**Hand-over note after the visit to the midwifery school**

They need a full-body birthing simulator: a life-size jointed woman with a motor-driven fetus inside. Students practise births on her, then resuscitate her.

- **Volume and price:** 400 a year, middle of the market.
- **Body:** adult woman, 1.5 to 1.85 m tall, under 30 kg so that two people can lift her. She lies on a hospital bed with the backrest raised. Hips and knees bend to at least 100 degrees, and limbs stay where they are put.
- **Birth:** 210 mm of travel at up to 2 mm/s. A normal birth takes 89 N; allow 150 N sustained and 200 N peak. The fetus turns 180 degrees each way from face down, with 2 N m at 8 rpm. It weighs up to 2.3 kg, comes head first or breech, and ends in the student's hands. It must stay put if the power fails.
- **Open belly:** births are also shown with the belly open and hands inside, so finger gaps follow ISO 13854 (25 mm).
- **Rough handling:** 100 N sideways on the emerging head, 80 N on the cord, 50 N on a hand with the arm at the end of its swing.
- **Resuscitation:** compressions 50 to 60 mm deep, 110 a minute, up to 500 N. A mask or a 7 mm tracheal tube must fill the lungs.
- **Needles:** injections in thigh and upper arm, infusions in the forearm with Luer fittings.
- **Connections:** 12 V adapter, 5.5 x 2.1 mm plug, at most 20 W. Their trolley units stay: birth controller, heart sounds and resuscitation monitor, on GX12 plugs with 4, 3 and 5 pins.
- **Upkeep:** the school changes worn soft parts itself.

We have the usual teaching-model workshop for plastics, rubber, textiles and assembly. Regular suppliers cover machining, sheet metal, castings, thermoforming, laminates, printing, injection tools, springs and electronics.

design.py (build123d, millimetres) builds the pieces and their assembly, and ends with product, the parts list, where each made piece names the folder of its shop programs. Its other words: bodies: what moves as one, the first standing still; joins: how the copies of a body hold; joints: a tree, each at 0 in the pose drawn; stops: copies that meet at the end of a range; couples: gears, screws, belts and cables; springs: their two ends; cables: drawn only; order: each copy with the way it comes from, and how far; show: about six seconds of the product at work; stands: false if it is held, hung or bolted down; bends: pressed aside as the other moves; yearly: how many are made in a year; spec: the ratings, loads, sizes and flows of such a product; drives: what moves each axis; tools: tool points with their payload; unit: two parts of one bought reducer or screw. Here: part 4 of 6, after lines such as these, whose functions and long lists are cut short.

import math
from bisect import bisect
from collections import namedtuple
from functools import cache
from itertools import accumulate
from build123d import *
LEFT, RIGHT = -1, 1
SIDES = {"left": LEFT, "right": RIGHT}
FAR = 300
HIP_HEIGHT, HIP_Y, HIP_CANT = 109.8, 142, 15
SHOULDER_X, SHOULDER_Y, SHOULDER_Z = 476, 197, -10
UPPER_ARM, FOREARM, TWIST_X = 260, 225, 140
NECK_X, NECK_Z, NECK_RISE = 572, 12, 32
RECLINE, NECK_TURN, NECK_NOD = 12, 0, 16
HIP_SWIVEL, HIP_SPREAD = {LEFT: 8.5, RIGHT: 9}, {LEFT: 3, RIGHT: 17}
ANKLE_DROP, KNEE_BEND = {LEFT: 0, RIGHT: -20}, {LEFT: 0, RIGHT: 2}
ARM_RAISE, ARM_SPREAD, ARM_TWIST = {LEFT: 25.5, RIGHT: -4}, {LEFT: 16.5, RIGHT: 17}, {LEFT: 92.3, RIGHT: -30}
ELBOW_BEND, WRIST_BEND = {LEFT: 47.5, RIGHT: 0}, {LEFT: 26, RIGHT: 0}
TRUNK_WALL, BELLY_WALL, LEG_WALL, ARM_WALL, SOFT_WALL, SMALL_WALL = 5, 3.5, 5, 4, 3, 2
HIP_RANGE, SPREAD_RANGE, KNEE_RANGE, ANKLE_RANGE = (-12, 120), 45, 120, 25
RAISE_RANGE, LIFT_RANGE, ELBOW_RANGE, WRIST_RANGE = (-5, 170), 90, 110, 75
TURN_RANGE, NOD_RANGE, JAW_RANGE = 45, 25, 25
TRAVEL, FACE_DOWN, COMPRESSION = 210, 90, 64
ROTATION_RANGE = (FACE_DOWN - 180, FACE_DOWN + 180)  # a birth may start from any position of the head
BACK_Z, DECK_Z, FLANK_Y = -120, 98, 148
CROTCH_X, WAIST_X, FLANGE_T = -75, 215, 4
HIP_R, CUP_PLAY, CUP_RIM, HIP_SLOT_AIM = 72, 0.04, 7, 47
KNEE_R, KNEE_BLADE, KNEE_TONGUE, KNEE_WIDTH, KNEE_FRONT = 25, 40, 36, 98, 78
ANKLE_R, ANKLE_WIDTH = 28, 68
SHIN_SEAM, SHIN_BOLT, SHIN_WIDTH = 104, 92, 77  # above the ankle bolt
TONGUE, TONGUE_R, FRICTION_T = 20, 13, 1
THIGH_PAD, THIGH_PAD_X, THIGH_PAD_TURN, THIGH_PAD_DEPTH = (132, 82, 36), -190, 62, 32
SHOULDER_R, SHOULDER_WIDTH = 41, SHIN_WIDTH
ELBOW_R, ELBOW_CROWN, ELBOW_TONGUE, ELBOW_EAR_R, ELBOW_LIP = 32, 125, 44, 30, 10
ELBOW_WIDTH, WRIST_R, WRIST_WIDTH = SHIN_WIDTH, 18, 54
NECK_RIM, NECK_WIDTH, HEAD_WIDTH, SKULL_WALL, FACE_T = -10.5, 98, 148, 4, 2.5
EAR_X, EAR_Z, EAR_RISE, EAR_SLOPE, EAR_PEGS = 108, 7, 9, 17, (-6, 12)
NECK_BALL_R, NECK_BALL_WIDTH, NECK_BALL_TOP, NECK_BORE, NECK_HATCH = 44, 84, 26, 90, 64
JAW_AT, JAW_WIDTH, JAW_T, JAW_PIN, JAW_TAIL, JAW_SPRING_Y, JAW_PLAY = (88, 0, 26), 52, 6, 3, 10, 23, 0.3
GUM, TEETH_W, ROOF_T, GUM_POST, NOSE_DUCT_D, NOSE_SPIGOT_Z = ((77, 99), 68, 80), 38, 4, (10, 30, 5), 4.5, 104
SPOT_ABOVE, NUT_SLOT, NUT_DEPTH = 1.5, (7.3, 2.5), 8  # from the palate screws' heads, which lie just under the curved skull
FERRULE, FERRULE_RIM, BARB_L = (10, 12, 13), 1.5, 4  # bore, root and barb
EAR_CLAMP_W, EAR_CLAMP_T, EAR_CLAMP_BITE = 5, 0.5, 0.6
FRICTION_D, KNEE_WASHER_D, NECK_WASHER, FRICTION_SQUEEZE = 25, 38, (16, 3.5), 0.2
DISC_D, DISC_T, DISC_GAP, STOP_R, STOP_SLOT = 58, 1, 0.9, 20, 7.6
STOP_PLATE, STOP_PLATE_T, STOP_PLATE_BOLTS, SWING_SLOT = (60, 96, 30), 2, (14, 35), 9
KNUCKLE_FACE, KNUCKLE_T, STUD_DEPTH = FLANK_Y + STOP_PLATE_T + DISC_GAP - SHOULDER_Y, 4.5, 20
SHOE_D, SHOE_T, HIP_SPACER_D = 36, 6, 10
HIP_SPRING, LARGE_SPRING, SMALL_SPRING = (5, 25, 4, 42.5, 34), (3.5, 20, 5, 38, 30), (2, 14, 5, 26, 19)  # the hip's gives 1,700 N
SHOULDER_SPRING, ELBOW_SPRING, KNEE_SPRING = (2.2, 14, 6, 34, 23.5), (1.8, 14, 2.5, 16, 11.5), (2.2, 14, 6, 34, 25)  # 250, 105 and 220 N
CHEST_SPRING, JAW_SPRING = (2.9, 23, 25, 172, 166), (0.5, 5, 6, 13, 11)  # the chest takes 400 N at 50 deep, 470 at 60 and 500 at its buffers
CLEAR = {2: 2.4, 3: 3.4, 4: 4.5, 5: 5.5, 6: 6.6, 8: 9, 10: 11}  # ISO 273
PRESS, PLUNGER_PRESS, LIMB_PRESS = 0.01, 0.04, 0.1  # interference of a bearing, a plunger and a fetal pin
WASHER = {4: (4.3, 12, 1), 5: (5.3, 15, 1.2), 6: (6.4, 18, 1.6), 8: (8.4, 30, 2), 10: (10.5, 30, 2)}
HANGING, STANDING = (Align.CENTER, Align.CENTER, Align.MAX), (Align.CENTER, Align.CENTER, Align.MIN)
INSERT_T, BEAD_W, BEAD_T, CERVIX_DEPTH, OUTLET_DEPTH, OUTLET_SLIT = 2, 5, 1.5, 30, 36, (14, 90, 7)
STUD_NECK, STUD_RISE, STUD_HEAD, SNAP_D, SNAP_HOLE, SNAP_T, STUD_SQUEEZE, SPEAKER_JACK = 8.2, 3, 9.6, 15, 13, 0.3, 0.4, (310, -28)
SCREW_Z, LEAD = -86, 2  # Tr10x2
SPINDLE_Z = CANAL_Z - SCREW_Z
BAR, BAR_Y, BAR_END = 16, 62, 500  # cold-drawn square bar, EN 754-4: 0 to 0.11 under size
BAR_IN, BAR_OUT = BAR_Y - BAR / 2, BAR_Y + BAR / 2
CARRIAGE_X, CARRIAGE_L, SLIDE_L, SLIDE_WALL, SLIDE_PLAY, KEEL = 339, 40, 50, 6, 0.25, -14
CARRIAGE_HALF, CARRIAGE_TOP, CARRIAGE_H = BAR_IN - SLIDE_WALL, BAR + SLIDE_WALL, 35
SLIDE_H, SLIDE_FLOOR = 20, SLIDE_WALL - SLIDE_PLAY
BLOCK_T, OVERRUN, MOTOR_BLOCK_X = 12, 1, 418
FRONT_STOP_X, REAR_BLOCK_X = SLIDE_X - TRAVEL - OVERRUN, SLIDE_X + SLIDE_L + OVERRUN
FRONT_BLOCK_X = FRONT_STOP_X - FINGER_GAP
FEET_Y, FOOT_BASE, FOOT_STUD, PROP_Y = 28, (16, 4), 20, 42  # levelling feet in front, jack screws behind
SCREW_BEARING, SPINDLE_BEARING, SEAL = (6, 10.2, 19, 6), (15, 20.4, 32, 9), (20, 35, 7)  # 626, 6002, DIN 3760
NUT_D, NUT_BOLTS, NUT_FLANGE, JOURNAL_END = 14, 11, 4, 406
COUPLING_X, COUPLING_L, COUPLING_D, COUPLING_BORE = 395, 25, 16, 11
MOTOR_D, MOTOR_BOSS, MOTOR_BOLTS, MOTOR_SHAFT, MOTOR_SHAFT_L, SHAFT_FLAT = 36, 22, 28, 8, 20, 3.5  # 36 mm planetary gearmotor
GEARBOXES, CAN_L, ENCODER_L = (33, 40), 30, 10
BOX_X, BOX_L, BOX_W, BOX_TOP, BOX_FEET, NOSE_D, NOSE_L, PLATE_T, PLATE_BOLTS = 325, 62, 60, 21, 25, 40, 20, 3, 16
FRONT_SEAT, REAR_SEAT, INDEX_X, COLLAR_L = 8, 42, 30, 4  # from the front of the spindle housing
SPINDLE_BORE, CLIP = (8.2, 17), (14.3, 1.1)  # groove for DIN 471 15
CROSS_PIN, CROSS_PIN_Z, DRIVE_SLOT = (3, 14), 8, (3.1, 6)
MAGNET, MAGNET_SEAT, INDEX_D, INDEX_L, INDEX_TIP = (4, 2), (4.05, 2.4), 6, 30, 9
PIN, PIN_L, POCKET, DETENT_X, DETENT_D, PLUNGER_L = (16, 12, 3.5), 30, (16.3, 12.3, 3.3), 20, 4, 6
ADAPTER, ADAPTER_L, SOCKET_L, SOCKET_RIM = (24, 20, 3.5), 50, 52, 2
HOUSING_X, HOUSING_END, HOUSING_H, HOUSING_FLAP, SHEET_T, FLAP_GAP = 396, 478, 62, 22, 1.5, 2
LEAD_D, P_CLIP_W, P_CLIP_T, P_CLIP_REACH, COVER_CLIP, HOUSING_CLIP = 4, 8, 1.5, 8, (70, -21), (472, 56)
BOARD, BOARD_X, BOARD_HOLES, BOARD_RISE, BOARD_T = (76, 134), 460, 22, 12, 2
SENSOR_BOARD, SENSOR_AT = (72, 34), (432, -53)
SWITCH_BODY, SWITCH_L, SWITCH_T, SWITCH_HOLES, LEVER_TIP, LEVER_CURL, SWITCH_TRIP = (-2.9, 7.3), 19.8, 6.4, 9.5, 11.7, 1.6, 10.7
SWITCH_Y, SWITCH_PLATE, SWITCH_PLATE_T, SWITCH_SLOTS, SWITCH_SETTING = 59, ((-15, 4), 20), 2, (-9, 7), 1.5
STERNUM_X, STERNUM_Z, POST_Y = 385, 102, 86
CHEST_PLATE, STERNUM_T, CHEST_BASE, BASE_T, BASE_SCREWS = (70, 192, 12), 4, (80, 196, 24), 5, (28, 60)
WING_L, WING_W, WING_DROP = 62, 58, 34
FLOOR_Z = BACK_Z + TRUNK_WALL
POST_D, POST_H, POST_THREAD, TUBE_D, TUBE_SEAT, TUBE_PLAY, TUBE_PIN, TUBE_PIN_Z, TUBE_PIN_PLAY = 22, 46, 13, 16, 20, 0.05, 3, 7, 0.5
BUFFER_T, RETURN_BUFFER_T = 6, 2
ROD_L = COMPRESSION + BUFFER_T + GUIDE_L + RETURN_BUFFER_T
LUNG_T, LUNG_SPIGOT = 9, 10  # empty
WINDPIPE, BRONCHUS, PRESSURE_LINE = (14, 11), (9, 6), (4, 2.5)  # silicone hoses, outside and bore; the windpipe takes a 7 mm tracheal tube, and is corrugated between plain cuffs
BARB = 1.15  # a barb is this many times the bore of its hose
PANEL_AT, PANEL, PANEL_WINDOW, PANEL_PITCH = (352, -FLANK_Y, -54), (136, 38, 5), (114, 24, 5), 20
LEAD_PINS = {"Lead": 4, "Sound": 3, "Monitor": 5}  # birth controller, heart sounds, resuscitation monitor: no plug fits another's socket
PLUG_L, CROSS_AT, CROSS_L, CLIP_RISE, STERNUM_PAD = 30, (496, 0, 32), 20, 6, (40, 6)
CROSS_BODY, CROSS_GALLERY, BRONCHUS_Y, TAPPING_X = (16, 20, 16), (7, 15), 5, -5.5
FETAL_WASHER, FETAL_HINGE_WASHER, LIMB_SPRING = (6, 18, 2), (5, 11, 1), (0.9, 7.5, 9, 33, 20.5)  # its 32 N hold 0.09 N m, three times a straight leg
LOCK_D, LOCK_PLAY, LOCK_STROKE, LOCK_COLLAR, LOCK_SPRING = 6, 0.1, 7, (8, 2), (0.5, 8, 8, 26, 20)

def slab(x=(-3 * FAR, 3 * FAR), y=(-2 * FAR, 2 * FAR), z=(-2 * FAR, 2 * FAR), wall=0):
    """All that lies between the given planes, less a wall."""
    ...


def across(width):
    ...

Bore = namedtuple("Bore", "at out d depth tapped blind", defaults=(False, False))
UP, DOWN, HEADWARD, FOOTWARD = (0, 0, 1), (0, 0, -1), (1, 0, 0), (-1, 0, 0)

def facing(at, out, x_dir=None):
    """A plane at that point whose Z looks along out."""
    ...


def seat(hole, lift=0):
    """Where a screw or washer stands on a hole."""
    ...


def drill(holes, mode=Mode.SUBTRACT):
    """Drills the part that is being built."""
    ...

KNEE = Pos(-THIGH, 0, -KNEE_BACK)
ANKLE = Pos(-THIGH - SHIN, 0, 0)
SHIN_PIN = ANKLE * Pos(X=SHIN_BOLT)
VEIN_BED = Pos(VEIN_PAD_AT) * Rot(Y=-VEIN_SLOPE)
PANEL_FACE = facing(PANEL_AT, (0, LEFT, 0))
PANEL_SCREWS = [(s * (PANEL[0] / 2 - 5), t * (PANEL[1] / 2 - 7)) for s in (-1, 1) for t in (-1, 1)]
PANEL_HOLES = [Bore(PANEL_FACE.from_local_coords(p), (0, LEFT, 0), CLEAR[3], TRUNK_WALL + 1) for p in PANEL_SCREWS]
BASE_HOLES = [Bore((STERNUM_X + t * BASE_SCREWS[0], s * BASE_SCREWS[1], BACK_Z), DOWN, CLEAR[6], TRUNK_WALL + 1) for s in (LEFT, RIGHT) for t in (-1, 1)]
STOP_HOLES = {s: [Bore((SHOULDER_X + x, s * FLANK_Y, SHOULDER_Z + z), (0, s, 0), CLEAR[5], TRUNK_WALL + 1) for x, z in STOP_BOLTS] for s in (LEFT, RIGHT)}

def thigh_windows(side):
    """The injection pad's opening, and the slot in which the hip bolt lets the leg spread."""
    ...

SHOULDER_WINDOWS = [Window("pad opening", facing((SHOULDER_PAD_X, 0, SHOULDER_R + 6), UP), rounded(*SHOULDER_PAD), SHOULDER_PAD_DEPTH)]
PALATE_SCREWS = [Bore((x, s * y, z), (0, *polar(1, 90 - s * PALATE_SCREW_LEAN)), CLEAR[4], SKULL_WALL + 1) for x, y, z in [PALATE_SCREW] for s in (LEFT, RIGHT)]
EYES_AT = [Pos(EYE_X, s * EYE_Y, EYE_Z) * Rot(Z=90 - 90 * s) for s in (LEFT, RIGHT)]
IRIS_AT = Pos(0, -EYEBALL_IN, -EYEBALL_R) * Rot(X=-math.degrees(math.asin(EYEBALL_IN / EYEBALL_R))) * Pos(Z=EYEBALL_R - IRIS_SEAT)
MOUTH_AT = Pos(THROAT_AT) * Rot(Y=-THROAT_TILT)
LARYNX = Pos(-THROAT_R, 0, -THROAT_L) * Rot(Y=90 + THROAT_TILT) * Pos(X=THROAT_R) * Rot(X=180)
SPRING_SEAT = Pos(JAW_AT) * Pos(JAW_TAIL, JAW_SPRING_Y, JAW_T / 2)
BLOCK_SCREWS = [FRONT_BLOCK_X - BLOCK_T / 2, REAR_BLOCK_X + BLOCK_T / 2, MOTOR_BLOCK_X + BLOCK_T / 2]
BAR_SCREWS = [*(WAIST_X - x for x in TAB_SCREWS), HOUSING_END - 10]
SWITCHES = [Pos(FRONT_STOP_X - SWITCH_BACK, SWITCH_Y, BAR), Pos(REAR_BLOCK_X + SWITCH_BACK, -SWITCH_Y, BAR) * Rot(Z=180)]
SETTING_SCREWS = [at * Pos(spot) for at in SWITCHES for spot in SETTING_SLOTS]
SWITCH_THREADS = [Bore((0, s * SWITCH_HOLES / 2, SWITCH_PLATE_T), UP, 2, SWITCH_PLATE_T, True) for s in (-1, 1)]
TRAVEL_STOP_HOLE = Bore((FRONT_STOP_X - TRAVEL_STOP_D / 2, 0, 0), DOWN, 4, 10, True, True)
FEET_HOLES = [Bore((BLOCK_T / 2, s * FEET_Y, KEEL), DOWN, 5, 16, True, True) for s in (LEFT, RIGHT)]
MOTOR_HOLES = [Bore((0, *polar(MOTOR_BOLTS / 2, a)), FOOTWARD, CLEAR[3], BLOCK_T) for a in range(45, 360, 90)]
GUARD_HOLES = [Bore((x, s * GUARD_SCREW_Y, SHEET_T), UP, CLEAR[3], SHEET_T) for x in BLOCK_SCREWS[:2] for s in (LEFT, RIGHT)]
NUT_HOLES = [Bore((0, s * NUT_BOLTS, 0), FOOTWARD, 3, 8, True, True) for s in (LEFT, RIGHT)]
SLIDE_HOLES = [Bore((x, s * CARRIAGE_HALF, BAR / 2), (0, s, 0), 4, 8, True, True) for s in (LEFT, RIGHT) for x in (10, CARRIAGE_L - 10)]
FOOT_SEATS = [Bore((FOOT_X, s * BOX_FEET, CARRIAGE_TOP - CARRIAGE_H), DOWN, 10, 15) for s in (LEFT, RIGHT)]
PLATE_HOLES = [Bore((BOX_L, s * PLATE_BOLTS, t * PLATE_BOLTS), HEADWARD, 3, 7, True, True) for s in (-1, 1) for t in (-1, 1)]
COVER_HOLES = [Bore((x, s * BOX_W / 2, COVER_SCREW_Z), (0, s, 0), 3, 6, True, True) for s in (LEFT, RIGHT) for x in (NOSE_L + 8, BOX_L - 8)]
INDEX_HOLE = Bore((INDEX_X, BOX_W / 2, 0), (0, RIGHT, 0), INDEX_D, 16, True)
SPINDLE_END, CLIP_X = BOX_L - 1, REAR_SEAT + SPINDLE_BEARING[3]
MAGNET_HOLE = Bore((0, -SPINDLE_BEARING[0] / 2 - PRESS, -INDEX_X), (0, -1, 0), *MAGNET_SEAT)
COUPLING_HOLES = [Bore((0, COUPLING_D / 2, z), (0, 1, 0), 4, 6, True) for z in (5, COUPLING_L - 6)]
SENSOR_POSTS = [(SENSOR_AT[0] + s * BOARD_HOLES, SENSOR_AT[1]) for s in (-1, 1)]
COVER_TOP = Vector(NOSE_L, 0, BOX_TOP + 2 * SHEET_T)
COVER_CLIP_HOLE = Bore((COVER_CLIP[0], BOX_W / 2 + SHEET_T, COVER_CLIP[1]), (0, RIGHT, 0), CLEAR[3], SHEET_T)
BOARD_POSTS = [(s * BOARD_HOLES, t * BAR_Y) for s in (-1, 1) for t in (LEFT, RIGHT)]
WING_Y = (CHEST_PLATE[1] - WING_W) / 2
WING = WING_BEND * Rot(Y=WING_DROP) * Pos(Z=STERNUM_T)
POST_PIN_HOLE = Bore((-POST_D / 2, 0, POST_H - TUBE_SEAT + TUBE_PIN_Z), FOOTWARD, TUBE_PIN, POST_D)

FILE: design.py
def make_airway_cross():
    """The fork of the windpipe: both bronchi and the tapping for the pressure sensor leave it downward."""
    branches = [((CROSS_L, 0, 0), HEADWARD, WINDPIPE[1]), ((TAPPING_X, 0, -CROSS_L), DOWN, PRESSURE_LINE[1]),
                *(((0, s * BRONCHUS_Y, -CROSS_L), DOWN, BRONCHUS[1]) for s in (LEFT, RIGHT))]
    with BuildPart() as cross:
        Box(*CROSS_BODY)
        fillet(cross.edges(), 1)
        for tip, out, bore in branches:
            with Locations(facing(tip, out)):
                Cylinder(bore / 2, CROSS_L, align=HANGING)
                Cone(BARB * bore / 2, bore / 2, CROSS_L / 4, align=HANGING)
        Cylinder(CROSS_GALLERY[0] / 2, CROSS_GALLERY[1], rotation=(90, 0, 0), mode=Mode.SUBTRACT)
        drill([Bore(tip, out, round(0.85 * bore - 1, 1), CROSS_L + (1 - TAPPING_X if out == HEADWARD else 0)) for tip, out, bore in branches])
    return cross.part


SWITCH_X, JACK_X, PORTS_X = -2.2 * PANEL_PITCH, -PANEL_PITCH, [k * PANEL_PITCH + 2 for k in range(3)]


def make_flank_panel():
    with BuildPart() as panel:
        with BuildSketch():
            RectangleRounded(*PANEL)
            with Locations((SWITCH_X, 0)):
                Rectangle(19.2, 12.9, mode=Mode.SUBTRACT)  # rocker switch
            with Locations((JACK_X, 0)):
                Circle(4.1, mode=Mode.SUBTRACT)  # barrel socket 5.5 x 2.1
            with Locations([(x, 0) for x in PORTS_X]):
                Circle(6.1, mode=Mode.SUBTRACT)  # GX12
            with Locations(PANEL_SCREWS):
                Circle(CLEAR[3] / 2, mode=Mode.SUBTRACT)
        extrude(amount=SHEET_T)
    return panel.part


# ======== Bought parts

def turned(*profile):
    with BuildPart() as part:
        with BuildSketch(Plane.XZ):
            add(Face(Wire.make_polygon(profile)))
        revolve()
    return part.part


def annulus(bore, outside, height):
    return turned((bore / 2, 0), (outside / 2, 0), (outside / 2, height), (bore / 2, height))


def disc(d, height):
    return turned((0, 0), (d / 2, 0), (d / 2, height), (0, height))


def dowel(d, length):
    return turned((0, 0), (0.4 * d, 0), (d / 2, 0.1 * d), (d / 2, length - 0.1 * d), (0.4 * d, length), (0, length))


def hexagon(flats, z0, z1):
    with BuildPart() as part:
        with BuildSketch(Plane.XY.offset(z0)):
            RegularPolygon(flats / 2, 6, major_radius=False)
        extrude(amount=z1 - z0)
    return part.part


def screw(d, length, head=(), key=0):
    """head: the outline (radius, height) of its head; key: its hexagon socket."""
    head = head or [(d / 2, 0)]
    top = head[-1][1]
    with BuildPart() as part:
        add(turned((0, -length), (0.4 * d, -length), (d / 2, 0.1 * d - length), *head, (0, top)))
        if key:
            add(hexagon(key, top - 0.4 * d, top), mode=Mode.SUBTRACT)
    return part.part


@cache
def cap_screw(d, length):
    head, key = {2: (3.8, 1.5), 3: (5.5, 2.5), 4: (7, 3), 5: (8.5, 4), 6: (10, 5)}[d]
    return screw(d, length, [(d / 2, 0), (head / 2, 0), (head / 2, 0.9 * d), (0.45 * head, d)], key)


@cache
def button_screw(d, length):
    return screw(d, length, [(d / 2, 0), (0.95 * d, 0), (0.95 * d, 0.08 * d), (0.86 * d, 0.22 * d), (0.4 * d, 0.55 * d)], {3: 2, 5: 3}[d])


@cache
def sunk_screw(d, length):
    return screw(d, length, [(d / 2, -0.62 * d), (1.12 * d, 0)], {4: 2.5, 5: 3, 6: 4}[d])


@cache
def flat_screw(d, length, head, thick, key):
    return screw(d, length, [(d / 2, 0), (head / 2, 0), (head / 2, thick / 2), (head / 2 - thick / 2, thick)], key)


@cache
def hex_bolt(d, length):
    flats, head = {6: (10, 4), 8: (13, 5.3)}[d]
    return screw(d, length) + hexagon(flats, 0, head)


@cache
def nut(d, flats, height):
    with BuildPart() as part:
        add(hexagon(flats, 0, height))
        Hole(d / 2)
    return part.part


@cache
def wing_nut(d):
    with BuildPart() as part:
        Cone(d, 0.8 * d, 1.3 * d, align=STANDING)
        with BuildSketch(Plane.XZ):
            Polygon((0.7 * d, 0.4 * d), (1.9 * d, 1.2 * d), (2.5 * d, 2.3 * d), (1.7 * d, 2.6 * d), (0.7 * d, 1.3 * d), align=None)
            mirror(about=Plane.YZ)
        extrude(amount=0.2 * d, both=True)
        Hole(d / 2)
    return part.part


def coil(spring):
    wire, outside, _, _, fitted = spring
    return annulus(outside - 2 * wire, outside, fitted)


def make_hip_spring():
    return coil(HIP_SPRING)


def make_large_spring():
    return coil(LARGE_SPRING)


def make_small_spring():
    return coil(SMALL_SPRING)


def make_shoulder_spring():
    return coil(SHOULDER_SPRING)


def make_elbow_spring():
    return coil(ELBOW_SPRING)


def make_knee_spring():
    return coil(KNEE_SPRING)


def make_chest_spring():
    return coil(CHEST_SPRING)


def make_jaw_spring():
    return coil(JAW_SPRING)


def make_limb_spring():
    return coil(LIMB_SPRING)


def make_lock_spring():
    return coil(LOCK_SPRING)


def ear_clamp(hose_d):
    """A band that is pinched shut at its ear."""
    bore = hose_d - EAR_CLAMP_BITE
    with BuildPart() as band:
        with BuildSketch():
            for wall, mode in ((EAR_CLAMP_T, Mode.ADD), (0, Mode.SUBTRACT)):
                Circle(bore / 2 + wall, mode=mode)
                Rectangle(bore / 2 + 2 + wall, 1 + 2 * wall, align=(Align.MIN, Align.CENTER), mode=mode)
        extrude(amount=EAR_CLAMP_W)
    return band.part


def make_levelling_foot():
    flats, height = FOOT_BASE
    return screw(5, FOOT_STUD) + hexagon(flats, 0, height)


def make_tee_nut():
    with BuildPart() as part:
        Cylinder(8, 4, align=STANDING)
        Cylinder(6, 14, align=STANDING)
        with BuildSketch(Plane.XY.offset(6)):
            SlotOverall(26, 7, rotation=90)
        extrude(amount=8)
        Hole(3)
    return part.part


def make_snap_stud():
    return screw(4, 10, [(2, 0), (STUD_NECK / 2, 0), (STUD_NECK / 2, STUD_RISE), (STUD_HEAD / 2, STUD_RISE + 0.3), (STUD_HEAD / 2, STUD_RISE + 1), (3, STUD_RISE + 2)], 2.5)


def make_canal_stud():
    """Its wide head draws down the cervix ring, or buttons the chest skin."""
    neck = INSERT_T - STUD_SQUEEZE
    return screw(4, 14, [(2, 0), (STUD_NECK / 2, 0), (STUD_NECK / 2, neck), (SNAP_D / 2, neck), (SNAP_D / 2, neck + 1), (4, neck + 2.5)], 2.5)


def make_snap_socket():
    """A split eyelet with four spring lips; its inner rim is rolled over the cover's wall."""
    lip, barrel, rim, top = STUD_NECK / 2 + 0.1, SNAP_HOLE / 2, SNAP_D / 2, SNAP_T + BELLY_WALL
    with BuildPart() as socket:
        add(turned((rim, 0), (rim, SNAP_T), (barrel, SNAP_T), (barrel, top), (rim, top), (rim, top + SNAP_T), (barrel - SNAP_T, top + SNAP_T), (barrel - SNAP_T, SNAP_T),
                   (lip + 1.2, SNAP_T), (lip + SNAP_T, STUD_RISE), (lip, STUD_RISE), (lip + 1, 0)))
        with PolarLocations(lip, 4):
            Box(3, 0.6, 3 * top, mode=Mode.SUBTRACT)
        with Locations((rim, 0)):
            Box(rim, 1.5, 3 * top, mode=Mode.SUBTRACT)
    return socket.part


def make_standoff():
    with BuildPart() as part:
        add([screw(3, 6), hexagon(5.5, 0, BOARD_RISE)])
        drill([Bore((0, 0, BOARD_RISE), UP, 3, 7)])
    return part.part


def make_plunger():
    with BuildPart() as part:
        Cylinder((DETENT_D + PLUNGER_PRESS) / 2, PLUNGER_L, align=HANGING)
        with Locations((0, 0, -0.7)):
            Sphere(1.5, rotation=(0, 90, 0))
    return part.part


def gearmotor(gearbox):
    """Shaft along Z from the gearbox's face; behind it gearbox, motor, encoder and its socket."""
    with BuildPart() as motor:
        r = MOTOR_D / 2
        add(turned((0, 2), (MOTOR_BOSS / 2 - 0.02, 2), (MOTOR_BOSS / 2 - 0.02, 0), (r, 0), (r, -gearbox), (r - 1, -gearbox), (r - 1, -gearbox - CAN_L),
                   (r - 3, -gearbox - CAN_L), (r - 3, -gearbox - CAN_L - ENCODER_L), (0, -gearbox - CAN_L - ENCODER_L)))
        with Locations((0, 3 - r, -gearbox - CAN_L - ENCODER_L / 2)):
            Box(14, 6, 5)
        drill([Bore((0, 0, 2), UP, MOTOR_SHAFT + 0.05, 12), *(Bore((*h.at[1:], 0), UP, 3, 6) for h in MOTOR_HOLES)])
    return motor.part


def make_descent_motor():
    return gearmotor(GEARBOXES[0])


def make_rotation_motor():
    return gearmotor(GEARBOXES[1])


def motor_shaft(pinned):
    """The gearmotor's shaft, with a cross pin or a flat."""
    with BuildPart() as shaft:
        with Locations((0, 0, MOTOR_SHAFT_L)):
            Cylinder(MOTOR_SHAFT / 2 - 0.01, MOTOR_SHAFT_L + 10, align=HANGING)
        if pinned:
            with Locations((0, 0, CROSS_PIN_Z)):
                Cylinder(CROSS_PIN[0] / 2, CROSS_PIN[1], rotation=(0, 90, 0))
        else:
            add(slab(y=(SHAFT_FLAT, FAR), z=(5, FAR)), mode=Mode.SUBTRACT)
    return shaft.part


def make_lead_screw():
    """Z points to the head, from the front bearing's inner face."""
    journal, _, _, width = SCREW_BEARING
    thread, end, tight = REAR_BLOCK_X - FRONT_BLOCK_X, JOURNAL_END - FRONT_BLOCK_X, (journal + PRESS / 2) / 2
    with BuildPart() as part:
        add(turned((0, -width), (tight, -width), (tight, 0), (5, 0), (5, thread), (tight, thread), (tight, thread + width), (journal / 2, thread + width + 1),
                   (journal / 2, end), (0, end)))
        add(slab(y=(journal / 2 - 0.5, FAR), z=(end - 10, end + 1)), mode=Mode.SUBTRACT)
    return part.part


def make_lead_nut():
    with BuildPart() as part:
        Cylinder(15, NUT_FLANGE, align=STANDING)
        add(slab(y=across(22)), mode=Mode.INTERSECT)
        Cylinder(NUT_D / 2 - 0.02, 20, align=HANGING)
        Hole(5.05)
        with GridLocations(2 * NUT_BOLTS, 0, 2, 1):
            Hole(CLEAR[3] / 2)
    return part.part


def inner_ring(bearing):
    return annulus(bearing[0], bearing[1], bearing[3])


def outer_ring(bearing):
    return annulus(bearing[1] + 0.1, bearing[2], bearing[3])


def make_circlip():
    with BuildPart() as clip:
        add(annulus(CLIP[0], SPINDLE_BEARING[1] - 0.1, CLIP[1] - 0.1))
        add(slab((0, FAR), across(2)), mode=Mode.SUBTRACT)
    return clip.part


def make_lip_seal():
    shaft, bore, width = SEAL
    return turned((bore / 2, 0), (bore / 2, width), (shaft / 2 + 1, width), (shaft / 2 - 0.1, 1), (shaft / 2 + 1.5, 0.5), (shaft / 2 + 2, width - 1),
                  (bore / 2 - 1.2, width - 1), (bore / 2 - 1.2, 0))


def make_limit_switch():
    with BuildPart() as switch:
        add(slab(SWITCH_BODY, across(SWITCH_L), (0, SWITCH_T)))
        with GridLocations(0, SWITCH_HOLES, 1, 2):
            Hole(CLEAR[2] / 2)
    return switch.part


def make_switch_lever():
    root, strip, end, curl_y = SWITCH_BODY[1], 0.3, LEVER_TIP - LEVER_CURL, -7
    with BuildPart() as lever:
        with BuildSketch(Plane.XY.offset(1.4)):
            with Locations((end, curl_y)):
                Circle(LEVER_CURL)
                Circle(LEVER_CURL - strip, mode=Mode.SUBTRACT)
                Rectangle(FAR, FAR, align=(Align.MIN, Align.CENTER), mode=Mode.INTERSECT)
            knee = curl_y + LEVER_CURL - strip
            Polygon((root, 9), (root, 6), (root + 0.1, 6), (end - 0.1, knee), (end + strip - 0.1, knee), (root + strip, 6.3), (root + strip, 9), align=None)
        extrude(amount=3.6)
    return lever.part


def make_power_switch():
    with BuildPart() as switch:
        Box(19, 12.7, 11, align=HANGING)
        Box(7.8, 4.8, 17.1, align=HANGING)
        Box(21, 15, 2, align=STANDING)
        with BuildSketch(Plane.XZ):
            Polygon((-8.3, 2), (8.3, 2), (8.3, 5.1), (-8.3, 3), align=None)
        extrude(amount=5, both=True)
    return switch.part


def make_power_jack():
    return turned((0, -13), (3.25, -13), (3.25, -8), (4, -8), (4, 0), (5, 0), (5, 2), (2.8, 2), (2.8, -7), (0, -7))


def make_power_plug():
    return turned((0, -7), (2.8, -7), (2.8, 2), (5, 2), (5, 18), (3, PLUG_L), (0, PLUG_L))


def make_panel_socket():
    return turned((0, -9), (6, -9), (6, 0), (7.5, 0), (7.5, 2), (6, 2), (6, 8), (0, 8))


def make_panel_plug():
    return turned((0, 8), (6, 8), (6, 2.5), (7.5, 2.5), (7.5, 11), (5.8, 11), (5.8, 22), (4, PLUG_L), (0, PLUG_L))


def make_speaker_socket():
    return turned((0, -14), (3, -14), (3, 0), (4, 0), (4, 2), (1.75, 2), (1.75, -12), (0, -12))


def make_speaker_plug():
    return turned((0, -11), (1.75, -11), (1.75, 2), (4.5, 2), (4.5, 9), (2.5, 11), (0, 11))


def make_speaker():
    return turned((0, 0), (15, 0), (15, 5), (25, 11), (25, 14), (22, 14), (8, 9), (4, 11), (0, 11))

LUNG_PORT = WING * Pos(WING_L, 0, STERNUM_T + LUNG_T / 2)


def make_lung():
    with BuildPart() as bag:
        with BuildLine() as middle:
            bridge = Line(*((s * CHEST_PLATE[0] / 2, 0, STERNUM_T + LUNG_T / 2) for s in (-1, 1)))
            bend = TangentArc(bridge @ 1, (LUNG_PORT * Pos(X=-WING_L)).position, tangent=HEADWARD)
            Line(bend @ 1, LUNG_PORT.position)
        with BuildSketch(facing(bridge @ 0, HEADWARD)):
            SlotOverall(WING_W - 6, LUNG_T)
        sweep(path=middle.wire())
        with Locations(LUNG_PORT * Rot(Y=90)):
            Cylinder(BARB * BRONCHUS[1] / 2, LUNG_SPIGOT, align=STANDING)
    return bag.part


def ports(angles, d, length):
    with BuildPart() as part:
        for angle in angles:
            with Locations(Rot(Z=angle) * Rot(Y=90)):
                Cone(d / 2, d / 2 - 0.5, length, align=STANDING)
        Cylinder(0.7 * d, 1.5 * d)
    return part.part


def make_stopcock():
    with BuildPart() as cock:
        add(ports((0, 90, 180), 9, CROSS_L))
        with BuildSketch(Plane.XY.offset(6)):
            SlotOverall(34, 7)
            SlotCenterPoint((0, 7), (0, 0), 6)
        extrude(amount=7)
    return cock.part


def make_cable_clip():
    with BuildPart() as clip:
        Box(16, 16, 2, align=STANDING)
        with BuildSketch(Plane.XZ):
            with Locations((0, CLIP_RISE)):
                Circle(4.5)
                Circle(3, mode=Mode.SUBTRACT)
        extrude(amount=3, both=True)
    return clip.part


P_CLIP_EYE = (P_CLIP_REACH, LEAD_D / 2 + P_CLIP_T / 2)


def make_p_clip():
    with BuildPart() as clip:
        with BuildSketch(Plane.YZ):
            with Locations((-P_CLIP_W / 2, 0)):
                Rectangle(P_CLIP_REACH + P_CLIP_W / 2, P_CLIP_T, align=Align.MIN)
            with Locations(P_CLIP_EYE):
                Circle(P_CLIP_EYE[1])
                Circle(LEAD_D / 2, mode=Mode.SUBTRACT)
        extrude(amount=P_CLIP_W / 2, both=True)
        Hole(CLEAR[3] / 2)
    return clip.part


# ======== Where the links lie

TRUNK_AT = Pos(0, 0, HIP_HEIGHT) * Rot(Y=-RECLINE)
NECK_AT = TRUNK_AT * Pos(NECK_X, 0, NECK_Z) * Rot(X=NECK_TURN)
HEAD_AT = NECK_AT * Rot(Y=-NECK_NOD)
CUP_AT = {s: TRUNK_AT * Pos(0, s * HIP_Y, 0) * Rot(Z=s * HIP_CANT) for s in (LEFT, RIGHT)}
HIP_AT = {s: at * Rot(Y=HIP_SWIVEL[s]) for s, at in CUP_AT.items()}
LEG_AT = {s: at * Rot(Z=-s * (HIP_CANT + HIP_SPREAD[s])) for s, at in HIP_AT.items()}
CALF_AT = {s: at * KNEE * Rot(Y=-KNEE_BEND[s]) * KNEE.inverse() for s, at in LEG_AT.items()}
FOOT_AT = {s: at * ANKLE * Rot(Y=-ANKLE_DROP[s]) for s, at in CALF_AT.items()}
SOCKET_AT = {s: TRUNK_AT * Pos(SHOULDER_X, s * SHOULDER_Y, SHOULDER_Z) for s in (LEFT, RIGHT)}
KNUCKLE_AT = {s: at * Rot(Y=ARM_RAISE[s]) * Rot(X=-90 * s) for s, at in SOCKET_AT.items()}
SHOULDER_AT = {s: at * Rot(Y=ARM_SPREAD[s]) for s, at in KNUCKLE_AT.items()}
ARM_AT = {s: at * Rot(X=s * (90 + ARM_TWIST[s])) for s, at in SHOULDER_AT.items()}
FOREARM_AT = {s: at * Pos(-UPPER_ARM, 0, 0) * Rot(Y=ELBOW_BEND[s]) for s, at in ARM_AT.items()}
HAND_AT = {s: at * Pos(-FOREARM, 0, 0) * Rot(Y=WRIST_BEND[s]) for s, at in FOREARM_AT.items()}
DRIVE_AT = TRUNK_AT * Pos(Z=SCREW_Z)
BOX_AT = DRIVE_AT * Pos(BOX_X, 0, SPINDLE_Z)
SPINDLE_AT = BOX_AT * facing((0, 0, 0), FOOTWARD, DOWN).location
FETUS_AT = BOX_AT * Rot(Z=180) * Pos(X=COLLAR_L + ADAPTER_L + SOCKET_RIM) * Rot(X=-90)


# ======== Building her: every copy with its place, its body and its way in

PLACES, BODIES = {}, {"trunk": []}
JOINS, JOINTS, STOPS, SPRINGS = [], [], [], []
OVER, ACROSS, BACKWARD = Rot(X=180), (0, 1, 0), (0, -1, 0)


def point(at, xyz=(0, 0, 0)):
    return [round(v, 4) for v in (at * Pos(xyz)).position]


def way(at, direction):
    return [round(v, 6) for v in (at * Pos(direction)).position - at.position]


def via(at, *moves):
    return [way(at, move) for move in moves]


def on(at, xyz, out, x_dir=None):
    return at * facing(xyz, out, x_dir).location


def copies(name, piece):
    return [at * piece for at in PLACES[name]]


class Group:
    """Pieces that are put together aside. A way out is a travel along the piece's own Z, or a list of moves."""

    def __init__(self, name, body=None):
        self.name, self.body, self.steps = name, body or name, []

    def place(self, piece, at, body=None):
        PLACES.setdefault(piece, []).append(at)
        BODIES.setdefault(body or self.body, []).append(copy := f"{piece}-{len(PLACES[piece])}")
        return copy

    def step(self, name, moves):
        travel = math.hypot(*moves[0])
        self.steps.append({"put": [name]} | ({"path": moves} if moves[1:] else {"from": [round(v / travel, 6) for v in moves[0]], "travel": round(travel)}))

    def put(self, piece, at, out=30, body=None, **joins):
        self.step(copy := self.place(piece, at, body), out if isinstance(out, list) else via(at, (0, 0, out)))
        JOINS.extend([copy, other, kind] for kind, other in joins.items())
        return copy

    def with_it(self, piece, at, body=None):
        """The other part of the bought unit that was put last."""
        self.steps[-1]["put"].append(copy := self.place(piece, at, body))
        return copy

    def screws(self, piece, at, holes, lift=0, out=30):
        for hole in holes:
            self.put(piece, at * seat(hole, lift), out)

    def take(self, group, moves):
        self.steps.append({"group": group.name, "steps": group.steps})
        self.step("@" + group.name, moves)


def joint(name, parent, body, at, axis, ends=(), now=0, kind="hinge", **words):
    """ends and now count from the straight limb."""
    JOINTS.append({"name": name, "type": kind, "on": parent, "moves": body, "at": point(at), "axis": way(at, axis)}
                  | ({"range": [end - now for end in ends]} if ends else {}) | words)


def friction_washers(group, tongue, at, width, body, piece="Friction washer"):
    return [group.put(piece, on(at, (0, s * width / 2, 0), (0, s, 0)), 60, body, glue=tongue) for s in (LEFT, RIGHT)][0]


def seated_spring(group, piece, at, length, out, bodies):
    """A coil spring that stands on the first body and presses on the second."""
    SPRINGS.append({"copy": group.put(piece, at, out, bodies[1]), "from": [bodies[0], point(at)], "to": [bodies[1], point(at, (0, 0, length))]})


def cross_bolt(group, sleeve, at, width, body, spring=None):
    """The screw draws the fork's ears onto the rubber washers, through a spring in each ear where the limb is heavy; its nylon patch keeps the setting."""
    if spring:
        length = {"Elbow spring": ELBOW_SPRING, "Shoulder spring": SHOULDER_SPRING, "Knee spring": KNEE_SPRING}[spring][4]
        for s in (LEFT, RIGHT):
            seated_spring(group, spring, on(at, (0, s * (width / 2 - length), 0), (0, s, 0)), length, 40, (body, body))
    group.put(sleeve, on(at, (0, width / 2, 0), ACROSS), width + 10, body)
    group.put("Pivot screw", on(at, (0, -width / 2, 0), BACKWARD), 20, body)


def spring_stack(group, size, at, bolt, bodies, onward, seat_washer=None, nut=None, spring=None, spacer=None):
    """Washer, spring, washer and self-locking nut on a bolt that stands so far out of a wall; bodies are the wall's and the bolt's."""
    spring, washer = spring or f"{size} spring", WASHER[8 if size == "Large" else 6][2]
    length = {"Hip spring": HIP_SPRING, "Large spring": LARGE_SPRING, "Small spring": SMALL_SPRING}[spring][4]

    def off(z):
        return via(at, (0, 0, bolt + 1 - z)) + onward

    group.put(seat_washer or f"{size} washer", at, off(0), bodies[0])
    if spacer:
        group.put(spacer, at * Pos(Z=washer), off(washer), bodies[1])
    seated_spring(group, spring, at * Pos(Z=washer), length, off(washer), bodies)
    for piece, z in ((f"{size} washer", washer + length), (nut or f"{size} lock nut", 2 * washer + length)):
        group.put(piece, at * Pos(Z=z), off(z), bodies[1])


def backed(group, piece, nut, holes, lift=0):
    """Fasteners through the trunk's wall; their nuts go in by the belly opening."""
    for hole in holes:
        group.put(piece, TRUNK_AT * seat(hole, lift), 16)
        at, (x, y, _) = TRUNK_AT * seat(hole, -TRUNK_WALL) * OVER, hole.at
        group.put(nut, at, via(at, (0, 0, 12)) + via(TRUNK_AT, (0, -y / 2 - 1, 0), (WAIST_X - 30 - x, 0, 0), (0, 0, 200)))


def leg(pelvis, side, s):
    hip, thigh, shin, foot = (f"{side} {link}" for link in ("hip bolt", "thigh", "shin", "foot"))
    limb, along = Group(f"{side} leg", shin), via(CALF_AT[s], (100, 0, 0))
    washer = friction_washers(limb, limb.put(foot.capitalize(), FOOT_AT[s], body=foot), FOOT_AT[s], TONGUE, foot)
    fork = limb.put("Ankle", CALF_AT[s], along)
    cross_bolt(limb, "Ankle sleeve", CALF_AT[s] * ANKLE, ANKLE_WIDTH, shin)
    calf = limb.put("Calf", CALF_AT[s], along)
    cross_bolt(limb, "Shin sleeve", CALF_AT[s] * SHIN_PIN, SHIN_WIDTH, shin)
    knee = [friction_washers(limb, calf, CALF_AT[s] * KNEE, KNEE_TONGUE, shin, "Knee washer"), limb.put(thigh.capitalize(), LEG_AT[s], via(LEG_AT[s], (100, 0, 0)), thigh)]
    cross_bolt(limb, "Knee sleeve", LEG_AT[s] * KNEE, KNEE_WIDTH, thigh, "Knee spring")
    pelvis.take(limb, via(LEG_AT[s], (-200, 0, 0)))

    opening = LEG_AT[s] * thigh_windows(s)[0].plane.location
    onward = via(LEG_AT[s], (THIGH_PAD_X, 0, 0)) + via(opening, (0, 0, 120))
    inside = on(HIP_AT[s], (0, -s * (HIP_R + TRUNK_WALL), 0), (0, -s, 0))
    shoe_at = inside * Pos(Z=-TRUNK_WALL - LEG_WALL - SHOE_T)
    pelvis.put("Hip spacer", inside * OVER, via(inside, (0, 0, 60)) + via(TRUNK_AT, (0, 0, 150)), hip)
    pelvis.put("Large washer", inside, via(inside, (0, 0, 30)) + via(TRUNK_AT, (0, 0, 150)), hip)
    pelvis.put("Hip bolt", inside * Pos(Z=WASHER[8][2]), via(inside, (0, 0, 90)) + via(TRUNK_AT, (0, 0, 150)), hip)
    pelvis.put("Hip shoe", shoe_at, via(shoe_at, (0, 0, -60)) + onward, hip)
    spring_stack(pelvis, "Large", shoe_at * OVER, 52, (hip, hip), onward, "Shoe washer", "Large wing nut", "Hip spring")
    pelvis.put(f"{thigh.capitalize()} pad", opening, 170, thigh, snap=knee[1])

    arm_aside = {f"{side} lift": 60, f"{side} elbow": -ELBOW_BEND[s]}
    raised = arm_aside | {f"{side} hip": 70}
    joint(f"{side} hip", "trunk", hip, CUP_AT[s], ACROSS, HIP_RANGE, HIP_SWIVEL[s], holds_by=[knee[1], "Pelvis-1"], after=arm_aside | {f"{side} spread": -HIP_SPREAD[s]})
    joint(f"{side} spread", hip, thigh, HIP_AT[s], (0, 0, -s), (0, SPREAD_RANGE), HIP_SPREAD[s], holds_by=[knee[1], "Pelvis-1"], after=arm_aside | {f"{side} hip": 10})
    joint(f"{side} knee", thigh, shin, LEG_AT[s] * KNEE, BACKWARD, (0, KNEE_RANGE), KNEE_BEND[s], holds_by=knee, after=raised)
    joint(f"{side} ankle", shin, foot, FOOT_AT[s], BACKWARD, (-ANKLE_RANGE, ANKLE_RANGE), ANKLE_DROP[s], holds_by=[washer, fork], after=raised)


def arm(chest, side, s):
    knuckle, shoulder, upper, lower, hand = (f"{side} {link}" for link in ("knuckle", "shoulder", "upper arm", "forearm", "hand"))
    forearm = Group(lower)
    wrist = [friction_washers(forearm, forearm.put(hand.capitalize(), HAND_AT[s], body=hand), HAND_AT[s], TONGUE, hand),
             forearm.put("Forearm", FOREARM_AT[s], via(FOREARM_AT[s], (60, 0, 0)))]
    cross_bolt(forearm, "Wrist sleeve", HAND_AT[s], WRIST_WIDTH, lower)
    forearm.put("Vein pad", FOREARM_AT[s] * VEIN_BED, snap=wrist[1])

    biceps, twist_face = Group(upper), on(ARM_AT[s], (-TWIST_X - DISC_GAP, 0, 0), HEADWARD, (0, s, 0))
    upper_arm = biceps.put("Upper arm", ARM_AT[s])
    twist_disc = biceps.put("Friction disc", twist_face, glue=upper_arm)

    limb, face = Group(f"{side} arm", knuckle), on(KNUCKLE_AT[s], (0, 0, KNUCKLE_FACE), DOWN)
    block = limb.put("Knuckle", KNUCKLE_AT[s])
    limb.put("Stop screw", face * Pos(X=STOP_R))
    swing_disc = limb.put("Friction disc", face, glue=block)
    limb.put("Shoulder stud", face * Pos(Z=75 - STUD_DEPTH + 2), glue=block)  # with threadlocker
    lift = [friction_washers(limb, block, KNUCKLE_AT[s], TONGUE, knuckle), limb.put("Shoulder", SHOULDER_AT[s], via(KNUCKLE_AT[s], (0, 0, 80)), shoulder)]
    cross_bolt(limb, "Shin sleeve", SHOULDER_AT[s], SHOULDER_WIDTH, shoulder, "Shoulder spring")
    limb.take(biceps, via(twist_face, (0, 0, -30)))
    limb.put("Swivel screw", twist_face * Pos(Z=-ARM_WALL) * OVER, 220, upper)
    spring_stack(limb, "Small", twist_face * Pos(Z=DISC_GAP + ARM_WALL), 32, (shoulder, upper), via(SHOULDER_AT[s], (10, 0, 0), (0, 0, 80)), spacer="Twist spacer")
    limb.put("Shoulder pad", SHOULDER_AT[s] * SHOULDER_WINDOWS[0].plane.location, 100, shoulder, snap=lift[1])
    elbow_washer = friction_washers(limb, upper_arm, FOREARM_AT[s], ELBOW_TONGUE, upper, "Knee washer")
    limb.take(forearm, via(ARM_AT[s], (-80, 0, 0)))
    cross_bolt(limb, "Shin sleeve", FOREARM_AT[s], ELBOW_WIDTH, lower, "Elbow spring")
    plate = chest.put("Stop plate", on(TRUNK_AT, (SHOULDER_X, s * FLANK_Y + min(s, 0) * STOP_PLATE_T, SHOULDER_Z), ACROSS), 30 * s)
    for hole in STOP_HOLES[s]:
        chest.put("Bar screw", TRUNK_AT * seat(hole, STOP_PLATE_T))
        behind, out = TRUNK_AT * seat(hole, -TRUNK_WALL) * OVER, via(TRUNK_AT, (0, -60 * s, 0), (-30, 0, 200))
        chest.put("Stop plate washer", behind, out)
        chest.put("Stop plate nut", behind * Pos(Z=WASHER[5][2]), out)
    chest.take(limb, via(face, (0, 0, -FAR)))
    spring_stack(chest, "Large", face * Pos(Z=DISC_GAP + STOP_PLATE_T + TRUNK_WALL), 52, ("trunk", knuckle), via(TRUNK_AT, (-30, 0, 160)))

    lifted, swung = {f"{side} lift": 60 - ARM_SPREAD[s]}, {f"{side} swing": 90 - ARM_RAISE[s]}
    free = lifted | swung
    joint(f"{side} swing", "trunk", knuckle, SOCKET_AT[s], ACROSS, RAISE_RANGE, ARM_RAISE[s], holds_by=[swing_disc, plate], after=lifted)
    joint(f"{side} lift", knuckle, shoulder, KNUCKLE_AT[s], ACROSS, (0, LIFT_RANGE), ARM_SPREAD[s], holds_by=lift, after=swung)
    joint(f"{side} twist", shoulder, upper, twist_face, (0, 0, s), holds_by=[twist_disc, lift[1]], after=free)
    joint(f"{side} elbow", upper, lower, FOREARM_AT[s], ACROSS, (0, ELBOW_RANGE), ELBOW_BEND[s], holds_by=[elbow_washer, wrist[1]], after=free)
    joint(f"{side} wrist", lower, hand, HAND_AT[s], ACROSS, (-WRIST_RANGE, WRIST_RANGE), WRIST_BEND[s], holds_by=wrist, after=free)


def head(chest):
    mouth, jaw_at = Group("mouth", "head"), HEAD_AT * Pos(JAW_AT)
    palate = mouth.put("Palate", HEAD_AT)
    for hole in PALATE_SCREWS:
        mouth.put("Stud nut", HEAD_AT * seat(hole, -NUT_DEPTH) * OVER, via(HEAD_AT, (20, 0, 0)))
    seated_spring(mouth, "Jaw spring", HEAD_AT * SPRING_SEAT * Pos(Z=JAW_SPRING[4]) * OVER, JAW_SPRING[4], via(HEAD_AT, (0, 0, -3), (30, 0, 0)), ("head", "jaw"))
    jaw = mouth.put("Jaw", HEAD_AT, via(HEAD_AT, (-50, 0, 0)), "jaw")
    mouth.put("Jaw pin", on(jaw_at, (0, -JAW_WIDTH / 2 - ROOF_T, 0), ACROSS), 70, glue=palate)
    lining, larynx = mouth.put("Mouth lining", HEAD_AT * MOUTH_AT, 120, press=palate), HEAD_AT * MOUTH_AT * LARYNX
    mouth.put("Windpipe ferrule", larynx, glue=lining)
    mouth.put("Windpipe clamp", larynx * Pos(Z=FERRULE_RIM + 0.5), clamp=lining)

    skull = Group("head")
    skull.put("Head", HEAD_AT)
    skull.take(mouth, via(HEAD_AT, (0, 0, -22), (78, 0, 0), (0, 0, -200)))
    skull.screws("Sunk screw", HEAD_AT, PALATE_SCREWS)
    for at in EYES_AT:
        skull.put("Pupil insert", HEAD_AT * at * IRIS_AT, press=skull.put("Eye", HEAD_AT * at, glue="Head-1"))
    skull.put("Face skin", HEAD_AT, 140, snap=lining)
    for side, s in SIDES.items():
        skull.put(f"{side.capitalize()} ear", on(HEAD_AT, (EAR_X, s * (HEAD_WIDTH / 2 + FACE_T - FRICTION_SQUEEZE), EAR_Z), (0, s, 0)), snap="Head-1")
    skull.put("Wig", HEAD_AT, via(HEAD_AT, (200, 0, -200)), glue="Head-1")  # only the loop half of its strips is glued

    neck, face = Group("neck"), on(NECK_AT, (DISC_GAP - NECK_RISE, 0, 0), FOOTWARD, DOWN)
    ball, behind = neck.put("Neck ball", NECK_AT), face * Pos(STOP_R, 0, -ARM_WALL) * OVER
    neck.put("Neck stop screw", face * Pos(X=STOP_R))
    neck.put("Stop washer", behind, 70)
    neck.put("Stop nut", behind * Pos(Z=WASHER[4][2]), 70)
    turn_disc = neck.put("Friction disc", face, glue=ball)
    neck.put("Swivel screw", face * Pos(Z=-ARM_WALL) * OVER, 110)
    chest.take(neck, via(NECK_AT, (60, 0, 0)))
    spring_stack(chest, "Small", face * Pos(Z=DISC_GAP + TRUNK_WALL), 31, ("trunk", "neck"), via(TRUNK_AT, (-60, 0, 140)))
    chest.put("Neck spacer", on(NECK_AT, (0, -NECK_BALL_WIDTH / 2, 0), ACROSS), 100, "neck", glue=ball)  # after the nut: it covers the swivel screw's head
    washer = friction_washers(chest, ball, NECK_AT, NECK_BALL_WIDTH, "neck", "Neck washer")
    chest.take(skull, via(HEAD_AT, (80, 0, 0)))
    cross_bolt(chest, "Knee sleeve", HEAD_AT, NECK_WIDTH, "head")

    joint("neck turn", "trunk", "neck", face, DOWN, (-TURN_RANGE, TURN_RANGE), NECK_TURN, holds_by=[turn_disc, "Chest-1"])
    joint("neck nod", "neck", "head", NECK_AT, BACKWARD, (-NOD_RANGE, NOD_RANGE), NECK_NOD, holds_by=[washer, "Head-1"])
    joint("jaw", "head", "jaw", jaw_at, BACKWARD, (0, JAW_RANGE))
    STOPS.extend({"joint": "jaw", "at": end, "between": [jaw, palate]} for end in (0, JAW_RANGE))


LUNGS_AT = {s: TRUNK_AT * Pos(STERNUM_X, s * WING_Y, STERNUM_Z) for s in (LEFT, RIGHT)}


def resuscitation_plate(chest):
    unit, base = Group("resuscitation plate", "trunk"), TRUNK_AT * Pos(STERNUM_X, 0, FLOOR_Z + BASE_T)
    top, posts = TRUNK_AT * Pos(STERNUM_X, 0, STERNUM_Z), [Pos(Y=s * POST_Y) for s in (LEFT, RIGHT)]
    unit.put("Chest base", base * OVER)
    for side, post in zip(SIDES, posts):
        foot = unit.put("Spring post", base * post)
        unit.put("Post screw", base * post * OVER * Pos(Z=BASE_T))
        strut = Group(f"{side} strut", "trunk")
        rod = strut.put("Guide rod", top * post, body="sternum")
        strut.put("Return buffer", top * post * Pos(Z=-ROD_L), 120, "sternum", glue=rod)
        tube = strut.put("Guide tube", base * post * Pos(Z=POST_H - TUBE_SEAT), 200, glue=foot)
        strut.put("Chest buffer", top * post * Pos(Z=-COMPRESSION - BUFFER_T), 80, glue=tube)
        unit.take(strut, via(base, (0, 0, 30)))
        unit.put("Tube pin", base * post * seat(POST_PIN_HOLE, -POST_D), press=foot)
        SPRINGS.append({"copy": unit.put("Chest spring", base * post * Pos(Z=POST_H), 150), "from": ["trunk", point(base * post, (0, 0, POST_H))],
                        "to": ["sternum", point(top * post)]})
    unit.put("Chest plate", top, body="sternum")
    for post in posts:
        unit.put("Rod screw", top * post * Pos(Z=STERNUM_T), body="sternum")
    chest.take(unit, via(TRUNK_AT, (0, 0, FAR)))
    chest.screws("Base screw", TRUNK_AT, BASE_HOLES)
    chest.put("Sternum pad", top * Pos(Z=STERNUM_T), 50, "sternum", glue="Chest plate-1")
    for at in LUNGS_AT.values():
        chest.put("Lung", at, 80, "sternum", glue="Chest plate-1")
    joint("compression", "trunk", "sternum", top * posts[0], DOWN, (0, COMPRESSION), kind="slide")
    STOPS.extend([{"joint": "compression", "at": 0, "between": ["Return buffer-1", "Guide tube-1"]},
                  {"joint": "compression", "at": COMPRESSION, "between": ["Chest plate-1", "Chest buffer-1"]}])


PANEL_FRONT = TRUNK_AT * PANEL_FACE.location * Pos(Z=SHEET_T)


def flank_panel(chest):
    panel, back = Group("panel", "trunk"), Pos(Z=-SHEET_T) * OVER
    panel.put("Flank panel", PANEL_FRONT * Pos(Z=-SHEET_T))
    panel.put("Power switch", PANEL_FRONT * Pos(X=SWITCH_X), snap="Flank panel-1")
    ports = [("Power", JACK_X), *zip(LEAD_PINS, PORTS_X)]
    for kind, x in ports:
        panel.put(f"{kind} socket", PANEL_FRONT * Pos(X=x))
        panel.put("Power socket nut" if kind == "Power" else "Lead socket nut", PANEL_FRONT * Pos(X=x) * back)
    chest.take(panel, via(PANEL_FRONT, (0, 0, 30)))
    backed(chest, "Panel screw", "Panel nut", PANEL_HOLES, SHEET_T)
    for kind, x in ports:
        chest.put(f"{kind} plug", PANEL_FRONT * Pos(X=x), **({"press": "Power socket-1"} if kind == "Power" else {}))


def bearing(group, piece, at, housing, body):
    group.put(f"{piece} outer ring", at, -40, press=housing)
    group.with_it(f"{piece} inner ring", at, body)


COVER_CLIP_AT = BOX_AT * Pos(COVER_TOP) * seat(COVER_CLIP_HOLE)
HOUSING_CLIP_AT = DRIVE_AT * Pos(*HOUSING_CLIP, HOUSING_H) * Rot(Z=180)


def p_clip(group, at):
    """Grips one end of the coiled lead on a sheet cover."""
    group.put("P-clip", at)
    group.put("Cover screw", at * Pos(Z=P_CLIP_T))
    group.put("Standoff nut", at * Pos(Z=-SHEET_T) * OVER, via(at, (0, 0, -10)) + via(DRIVE_AT, (0, 0, -70)))


def rotation_head():
    plate_at = on(BOX_AT, (BOX_L + PLATE_T, 0, 0), FOOTWARD, BACKWARD)
    motor = Group("rotation motor", "carriage")
    motor.put("Rotation motor", plate_at)
    motor.with_it("Rotation motor shaft", SPINDLE_AT * Pos(Z=-BOX_L - PLATE_T), "fetus")
    motor.put("Motor plate", plate_at)
    motor.screws("Plate screw", BOX_AT * Pos(X=BOX_L), MOTOR_HOLES)

    box = Group("rotation head", "carriage")
    housing = box.put("Spindle housing", BOX_AT)
    bearing(box, "Spindle bearing", on(BOX_AT, (FRONT_SEAT, 0, 0), HEADWARD), housing, "fetus")
    bearing(box, "Spindle bearing", on(BOX_AT, (CLIP_X, 0, 0), FOOTWARD), housing, "fetus")
    box.put("Lip seal", on(BOX_AT, (0, 0, 0), HEADWARD), -20, press=housing)
    spindle = Group("spindle", "fetus")
    spindle.put("Index magnet", SPINDLE_AT * seat(MAGNET_HOLE, -MAGNET_HOLE.depth), glue=spindle.put("Spindle", SPINDLE_AT))
    box.take(spindle, via(SPINDLE_AT, (0, 0, 80)))
    JOINS.extend([f"Spindle bearing inner ring-{k}", "Spindle-1", "press"] for k in (1, 2))
    box.put("Circlip", on(BOX_AT, (CLIP_X, 0, 0), HEADWARD), body="fetus", snap="Spindle-1")
    box.take(motor, via(BOX_AT, (40, 0, 0)))
    box.screws("Plate screw", BOX_AT, PLATE_HOLES, PLATE_T)
    cover = Group("carriage cover", "carriage")
    cover.put("Carriage cover", BOX_AT * Pos(COVER_TOP))
    p_clip(cover, COVER_CLIP_AT)
    box.take(cover, via(BOX_AT, (0, 0, 60)))
    box.screws("Cover screw", BOX_AT, COVER_HOLES, SHEET_T)
    box.put("Index sensor", on(BOX_AT, (INDEX_X, INDEX_TIP + INDEX_L, 0), ACROSS))
    box.put("Sensor nut", BOX_AT * seat(INDEX_HOLE, SHEET_T))
    return box


BOARD_AT = DRIVE_AT * Pos(BOARD_X, 0, BAR + BOARD_RISE)
SENSOR_BOARD_AT = DRIVE_AT * Pos(*SENSOR_AT, HOUSING_H + BOARD_RISE)
FLANK_CLIP_AT = on(TRUNK_AT, (WAIST_X + 38, TRUNK_WALL - FLANK_Y, 0), ACROSS)

def birth_drive():
    """Built on the bench; its set screws and motor screws go in with threadlocker."""
    drive, carriage_at = Group("birth drive", "trunk"), DRIVE_AT * Pos(X=CARRIAGE_X)
    drive.put("Lead screw", on(DRIVE_AT, (FRONT_BLOCK_X, 0, 0), HEADWARD), body="screw")
    drive.with_it("Lead nut", on(carriage_at, (0, 0, 0), FOOTWARD), "carriage")
    drive.put("Carriage", carriage_at, via(DRIVE_AT, (80, 0, 0)), "carriage")
    for hole in NUT_HOLES:
        drive.put("Nut screw", carriage_at * seat(hole, NUT_FLANGE), body="carriage")
    for s in (LEFT, RIGHT):
        drive.put("Slide", on(carriage_at, (0, s * CARRIAGE_HALF, BAR / 2), (0, s, 0)), body="carriage")
    for hole in SLIDE_HOLES:
        drive.put("Sunk screw", carriage_at * seat(hole, SLIDE_FLOOR - 0.1), body="carriage")
    for end, at, feet in (("front", DRIVE_AT * Pos(X=FRONT_BLOCK_X) * Rot(Z=180), FEET_HOLES), ("rear", DRIVE_AT * Pos(X=REAR_BLOCK_X), [])):
        block = Group(f"{end} block", "trunk")
        bearing(block, "Screw bearing", on(at, (0, 0, 0), HEADWARD), block.put("Bearing block", at), "screw")
        for hole in feet:  # set down onto the floor and locked through the belly opening: they take the tilt of a pull off the flange's lugs
            block.put("Foot nut", at * seat(hole))
            block.put("Levelling foot", at * seat(hole, SCREW_Z + KEEL - FLOOR_Z - FOOT_BASE[1]))
        drive.take(block, via(at, (40, 0, 0)))
    JOINS.extend([f"Screw bearing inner ring-{k}", "Lead screw-1", "press"] for k in (1, 2))
    drive.put("Coupling", coupling_at := on(DRIVE_AT, (COUPLING_X, 0, 0), HEADWARD), body="screw")

    motor, block_at = Group("descent motor", "trunk"), DRIVE_AT * Pos(X=MOTOR_BLOCK_X)
    motor.put("Motor block", block_at)
    motor.put("Descent motor", on(block_at, (BLOCK_T, 0, 0), FOOTWARD, DOWN), -40)
    motor.with_it("Descent motor shaft", on(block_at, (BLOCK_T, 0, 0), FOOTWARD, BACKWARD), "screw")
    motor.screws("Motor screw", block_at, MOTOR_HOLES)
    drive.take(motor, via(DRIVE_AT, (30, 0, 0)))
    for hole, flat in zip(COUPLING_HOLES, (SCREW_BEARING[0] / 2 - 0.5, SHAFT_FLAT)):
        drive.put("Set screw", on(coupling_at, (0, flat + 4, hole.at[2]), ACROSS), body="screw")

    def side_screws(piece, places, lift=0):
        drive.screws(piece, DRIVE_AT, [Bore((x, s * BAR_OUT, BAR / 2), (0, s, 0), 5, 0) for s in (LEFT, RIGHT) for x in places], lift)

    for s in (LEFT, RIGHT):
        drive.put("Guide bar", DRIVE_AT * Pos(Y=s * BAR_Y), via(DRIVE_AT, (0, 30 * s, 0)))
        drive.put("Travel stop", DRIVE_AT * Pos(Y=s * BAR_Y) * seat(TRAVEL_STOP_HOLE))
    side_screws("Block screw", BLOCK_SCREWS[:2])
    drive.put("Flange", on(TRUNK_AT, (WAIST_X, 0, 0), HEADWARD), via(TRUNK_AT, (0, 0, -200)))
    side_screws("Bar screw", BAR_SCREWS[:2], FLANGE_T)
    drive.put("Screw guard", guard_at := DRIVE_AT * Pos(Z=BAR))
    drive.screws("Cover screw", guard_at, GUARD_HOLES)
    drive.take(rotation_head(), via(DRIVE_AT, (0, 0, 30)))
    for hole in FOOT_SEATS:
        drive.put("Foot screw", carriage_at * seat(hole, -hole.depth), 60, "carriage")
    for end, at in zip(("end", "home"), SWITCHES):
        switch = Group(f"{end} switch", "trunk")
        switch.put("Switch plate", DRIVE_AT * at)
        switch.put("Limit switch", DRIVE_AT * at * Pos(Z=SWITCH_PLATE_T))
        switch.with_it("Switch lever", DRIVE_AT * at * Pos(Z=SWITCH_PLATE_T))
        switch.screws("Switch screw", DRIVE_AT * at, SWITCH_THREADS, SWITCH_T)
        drive.take(switch, via(DRIVE_AT * at, (0, 0, 2), (0, 40, 0)))
    for at in SETTING_SCREWS:
        drive.put("Plate screw", DRIVE_AT * at * Pos(Z=SWITCH_PLATE_T))

    def mount_board(group, piece, at, posts):
        for post in posts:
            group.put("Standoff", at * Pos(*post, -BOARD_RISE))
        group.put(piece, at, via(at, (0, 0, 10), (100, 0, 0)))
        for post in posts:
            group.put("Cover screw", at * Pos(*post, BOARD_T))

    mount_board(drive, "Drive board", BOARD_AT, BOARD_POSTS)
    lid = Group("housing", "trunk")
    lid.put("Drive housing", DRIVE_AT * Pos(HOUSING_X, 0, HOUSING_H))
    mount_board(lid, "Sensor board", SENSOR_BOARD_AT, [(s * BOARD_HOLES, 0) for s in (-1, 1)])
    for post in SENSOR_POSTS:
        lid.put("Standoff nut", DRIVE_AT * Pos(*post, HOUSING_H - SHEET_T) * OVER, 70)
    p_clip(lid, HOUSING_CLIP_AT)
    drive.take(lid, via(DRIVE_AT, (0, 0, 10), (120, 0, 0)))
    side_screws("Block screw", BLOCK_SCREWS[2:], SHEET_T)
    side_screws("Bar screw", BAR_SCREWS[2:], SHEET_T)

    joint("descent", "trunk", "carriage", carriage_at, FOOTWARD, (-OVERRUN, TRAVEL + OVERRUN), kind="slide")
    joint("screw", "trunk", "screw", DRIVE_AT * Pos(X=REAR_BLOCK_X), HEADWARD)
    joint("rotation", "carriage", "fetus", BOX_AT, HEADWARD, ROTATION_RANGE)
    STOPS.extend([{"joint": "descent", "at": TRAVEL + OVERRUN, "between": ["Slide-1", "Travel stop-1"]},
                  {"joint": "descent", "at": -OVERRUN, "between": ["Slide-1", "Bearing block-2"]}])
    return drive


def fetal_pivot(group, piece, at, width, body, owner):
    """A pin that is shorter than its fork, so that the screws draw the ears onto the rubber washers."""
    group.put(piece, on(at, (0, 0, 0), ACROSS), width + 10, body, press=owner)
    for s in (LEFT, RIGHT):
        group.put("Limb screw", on(at, (0, s * width / 2, 0), (0, s, 0)), 10, body)
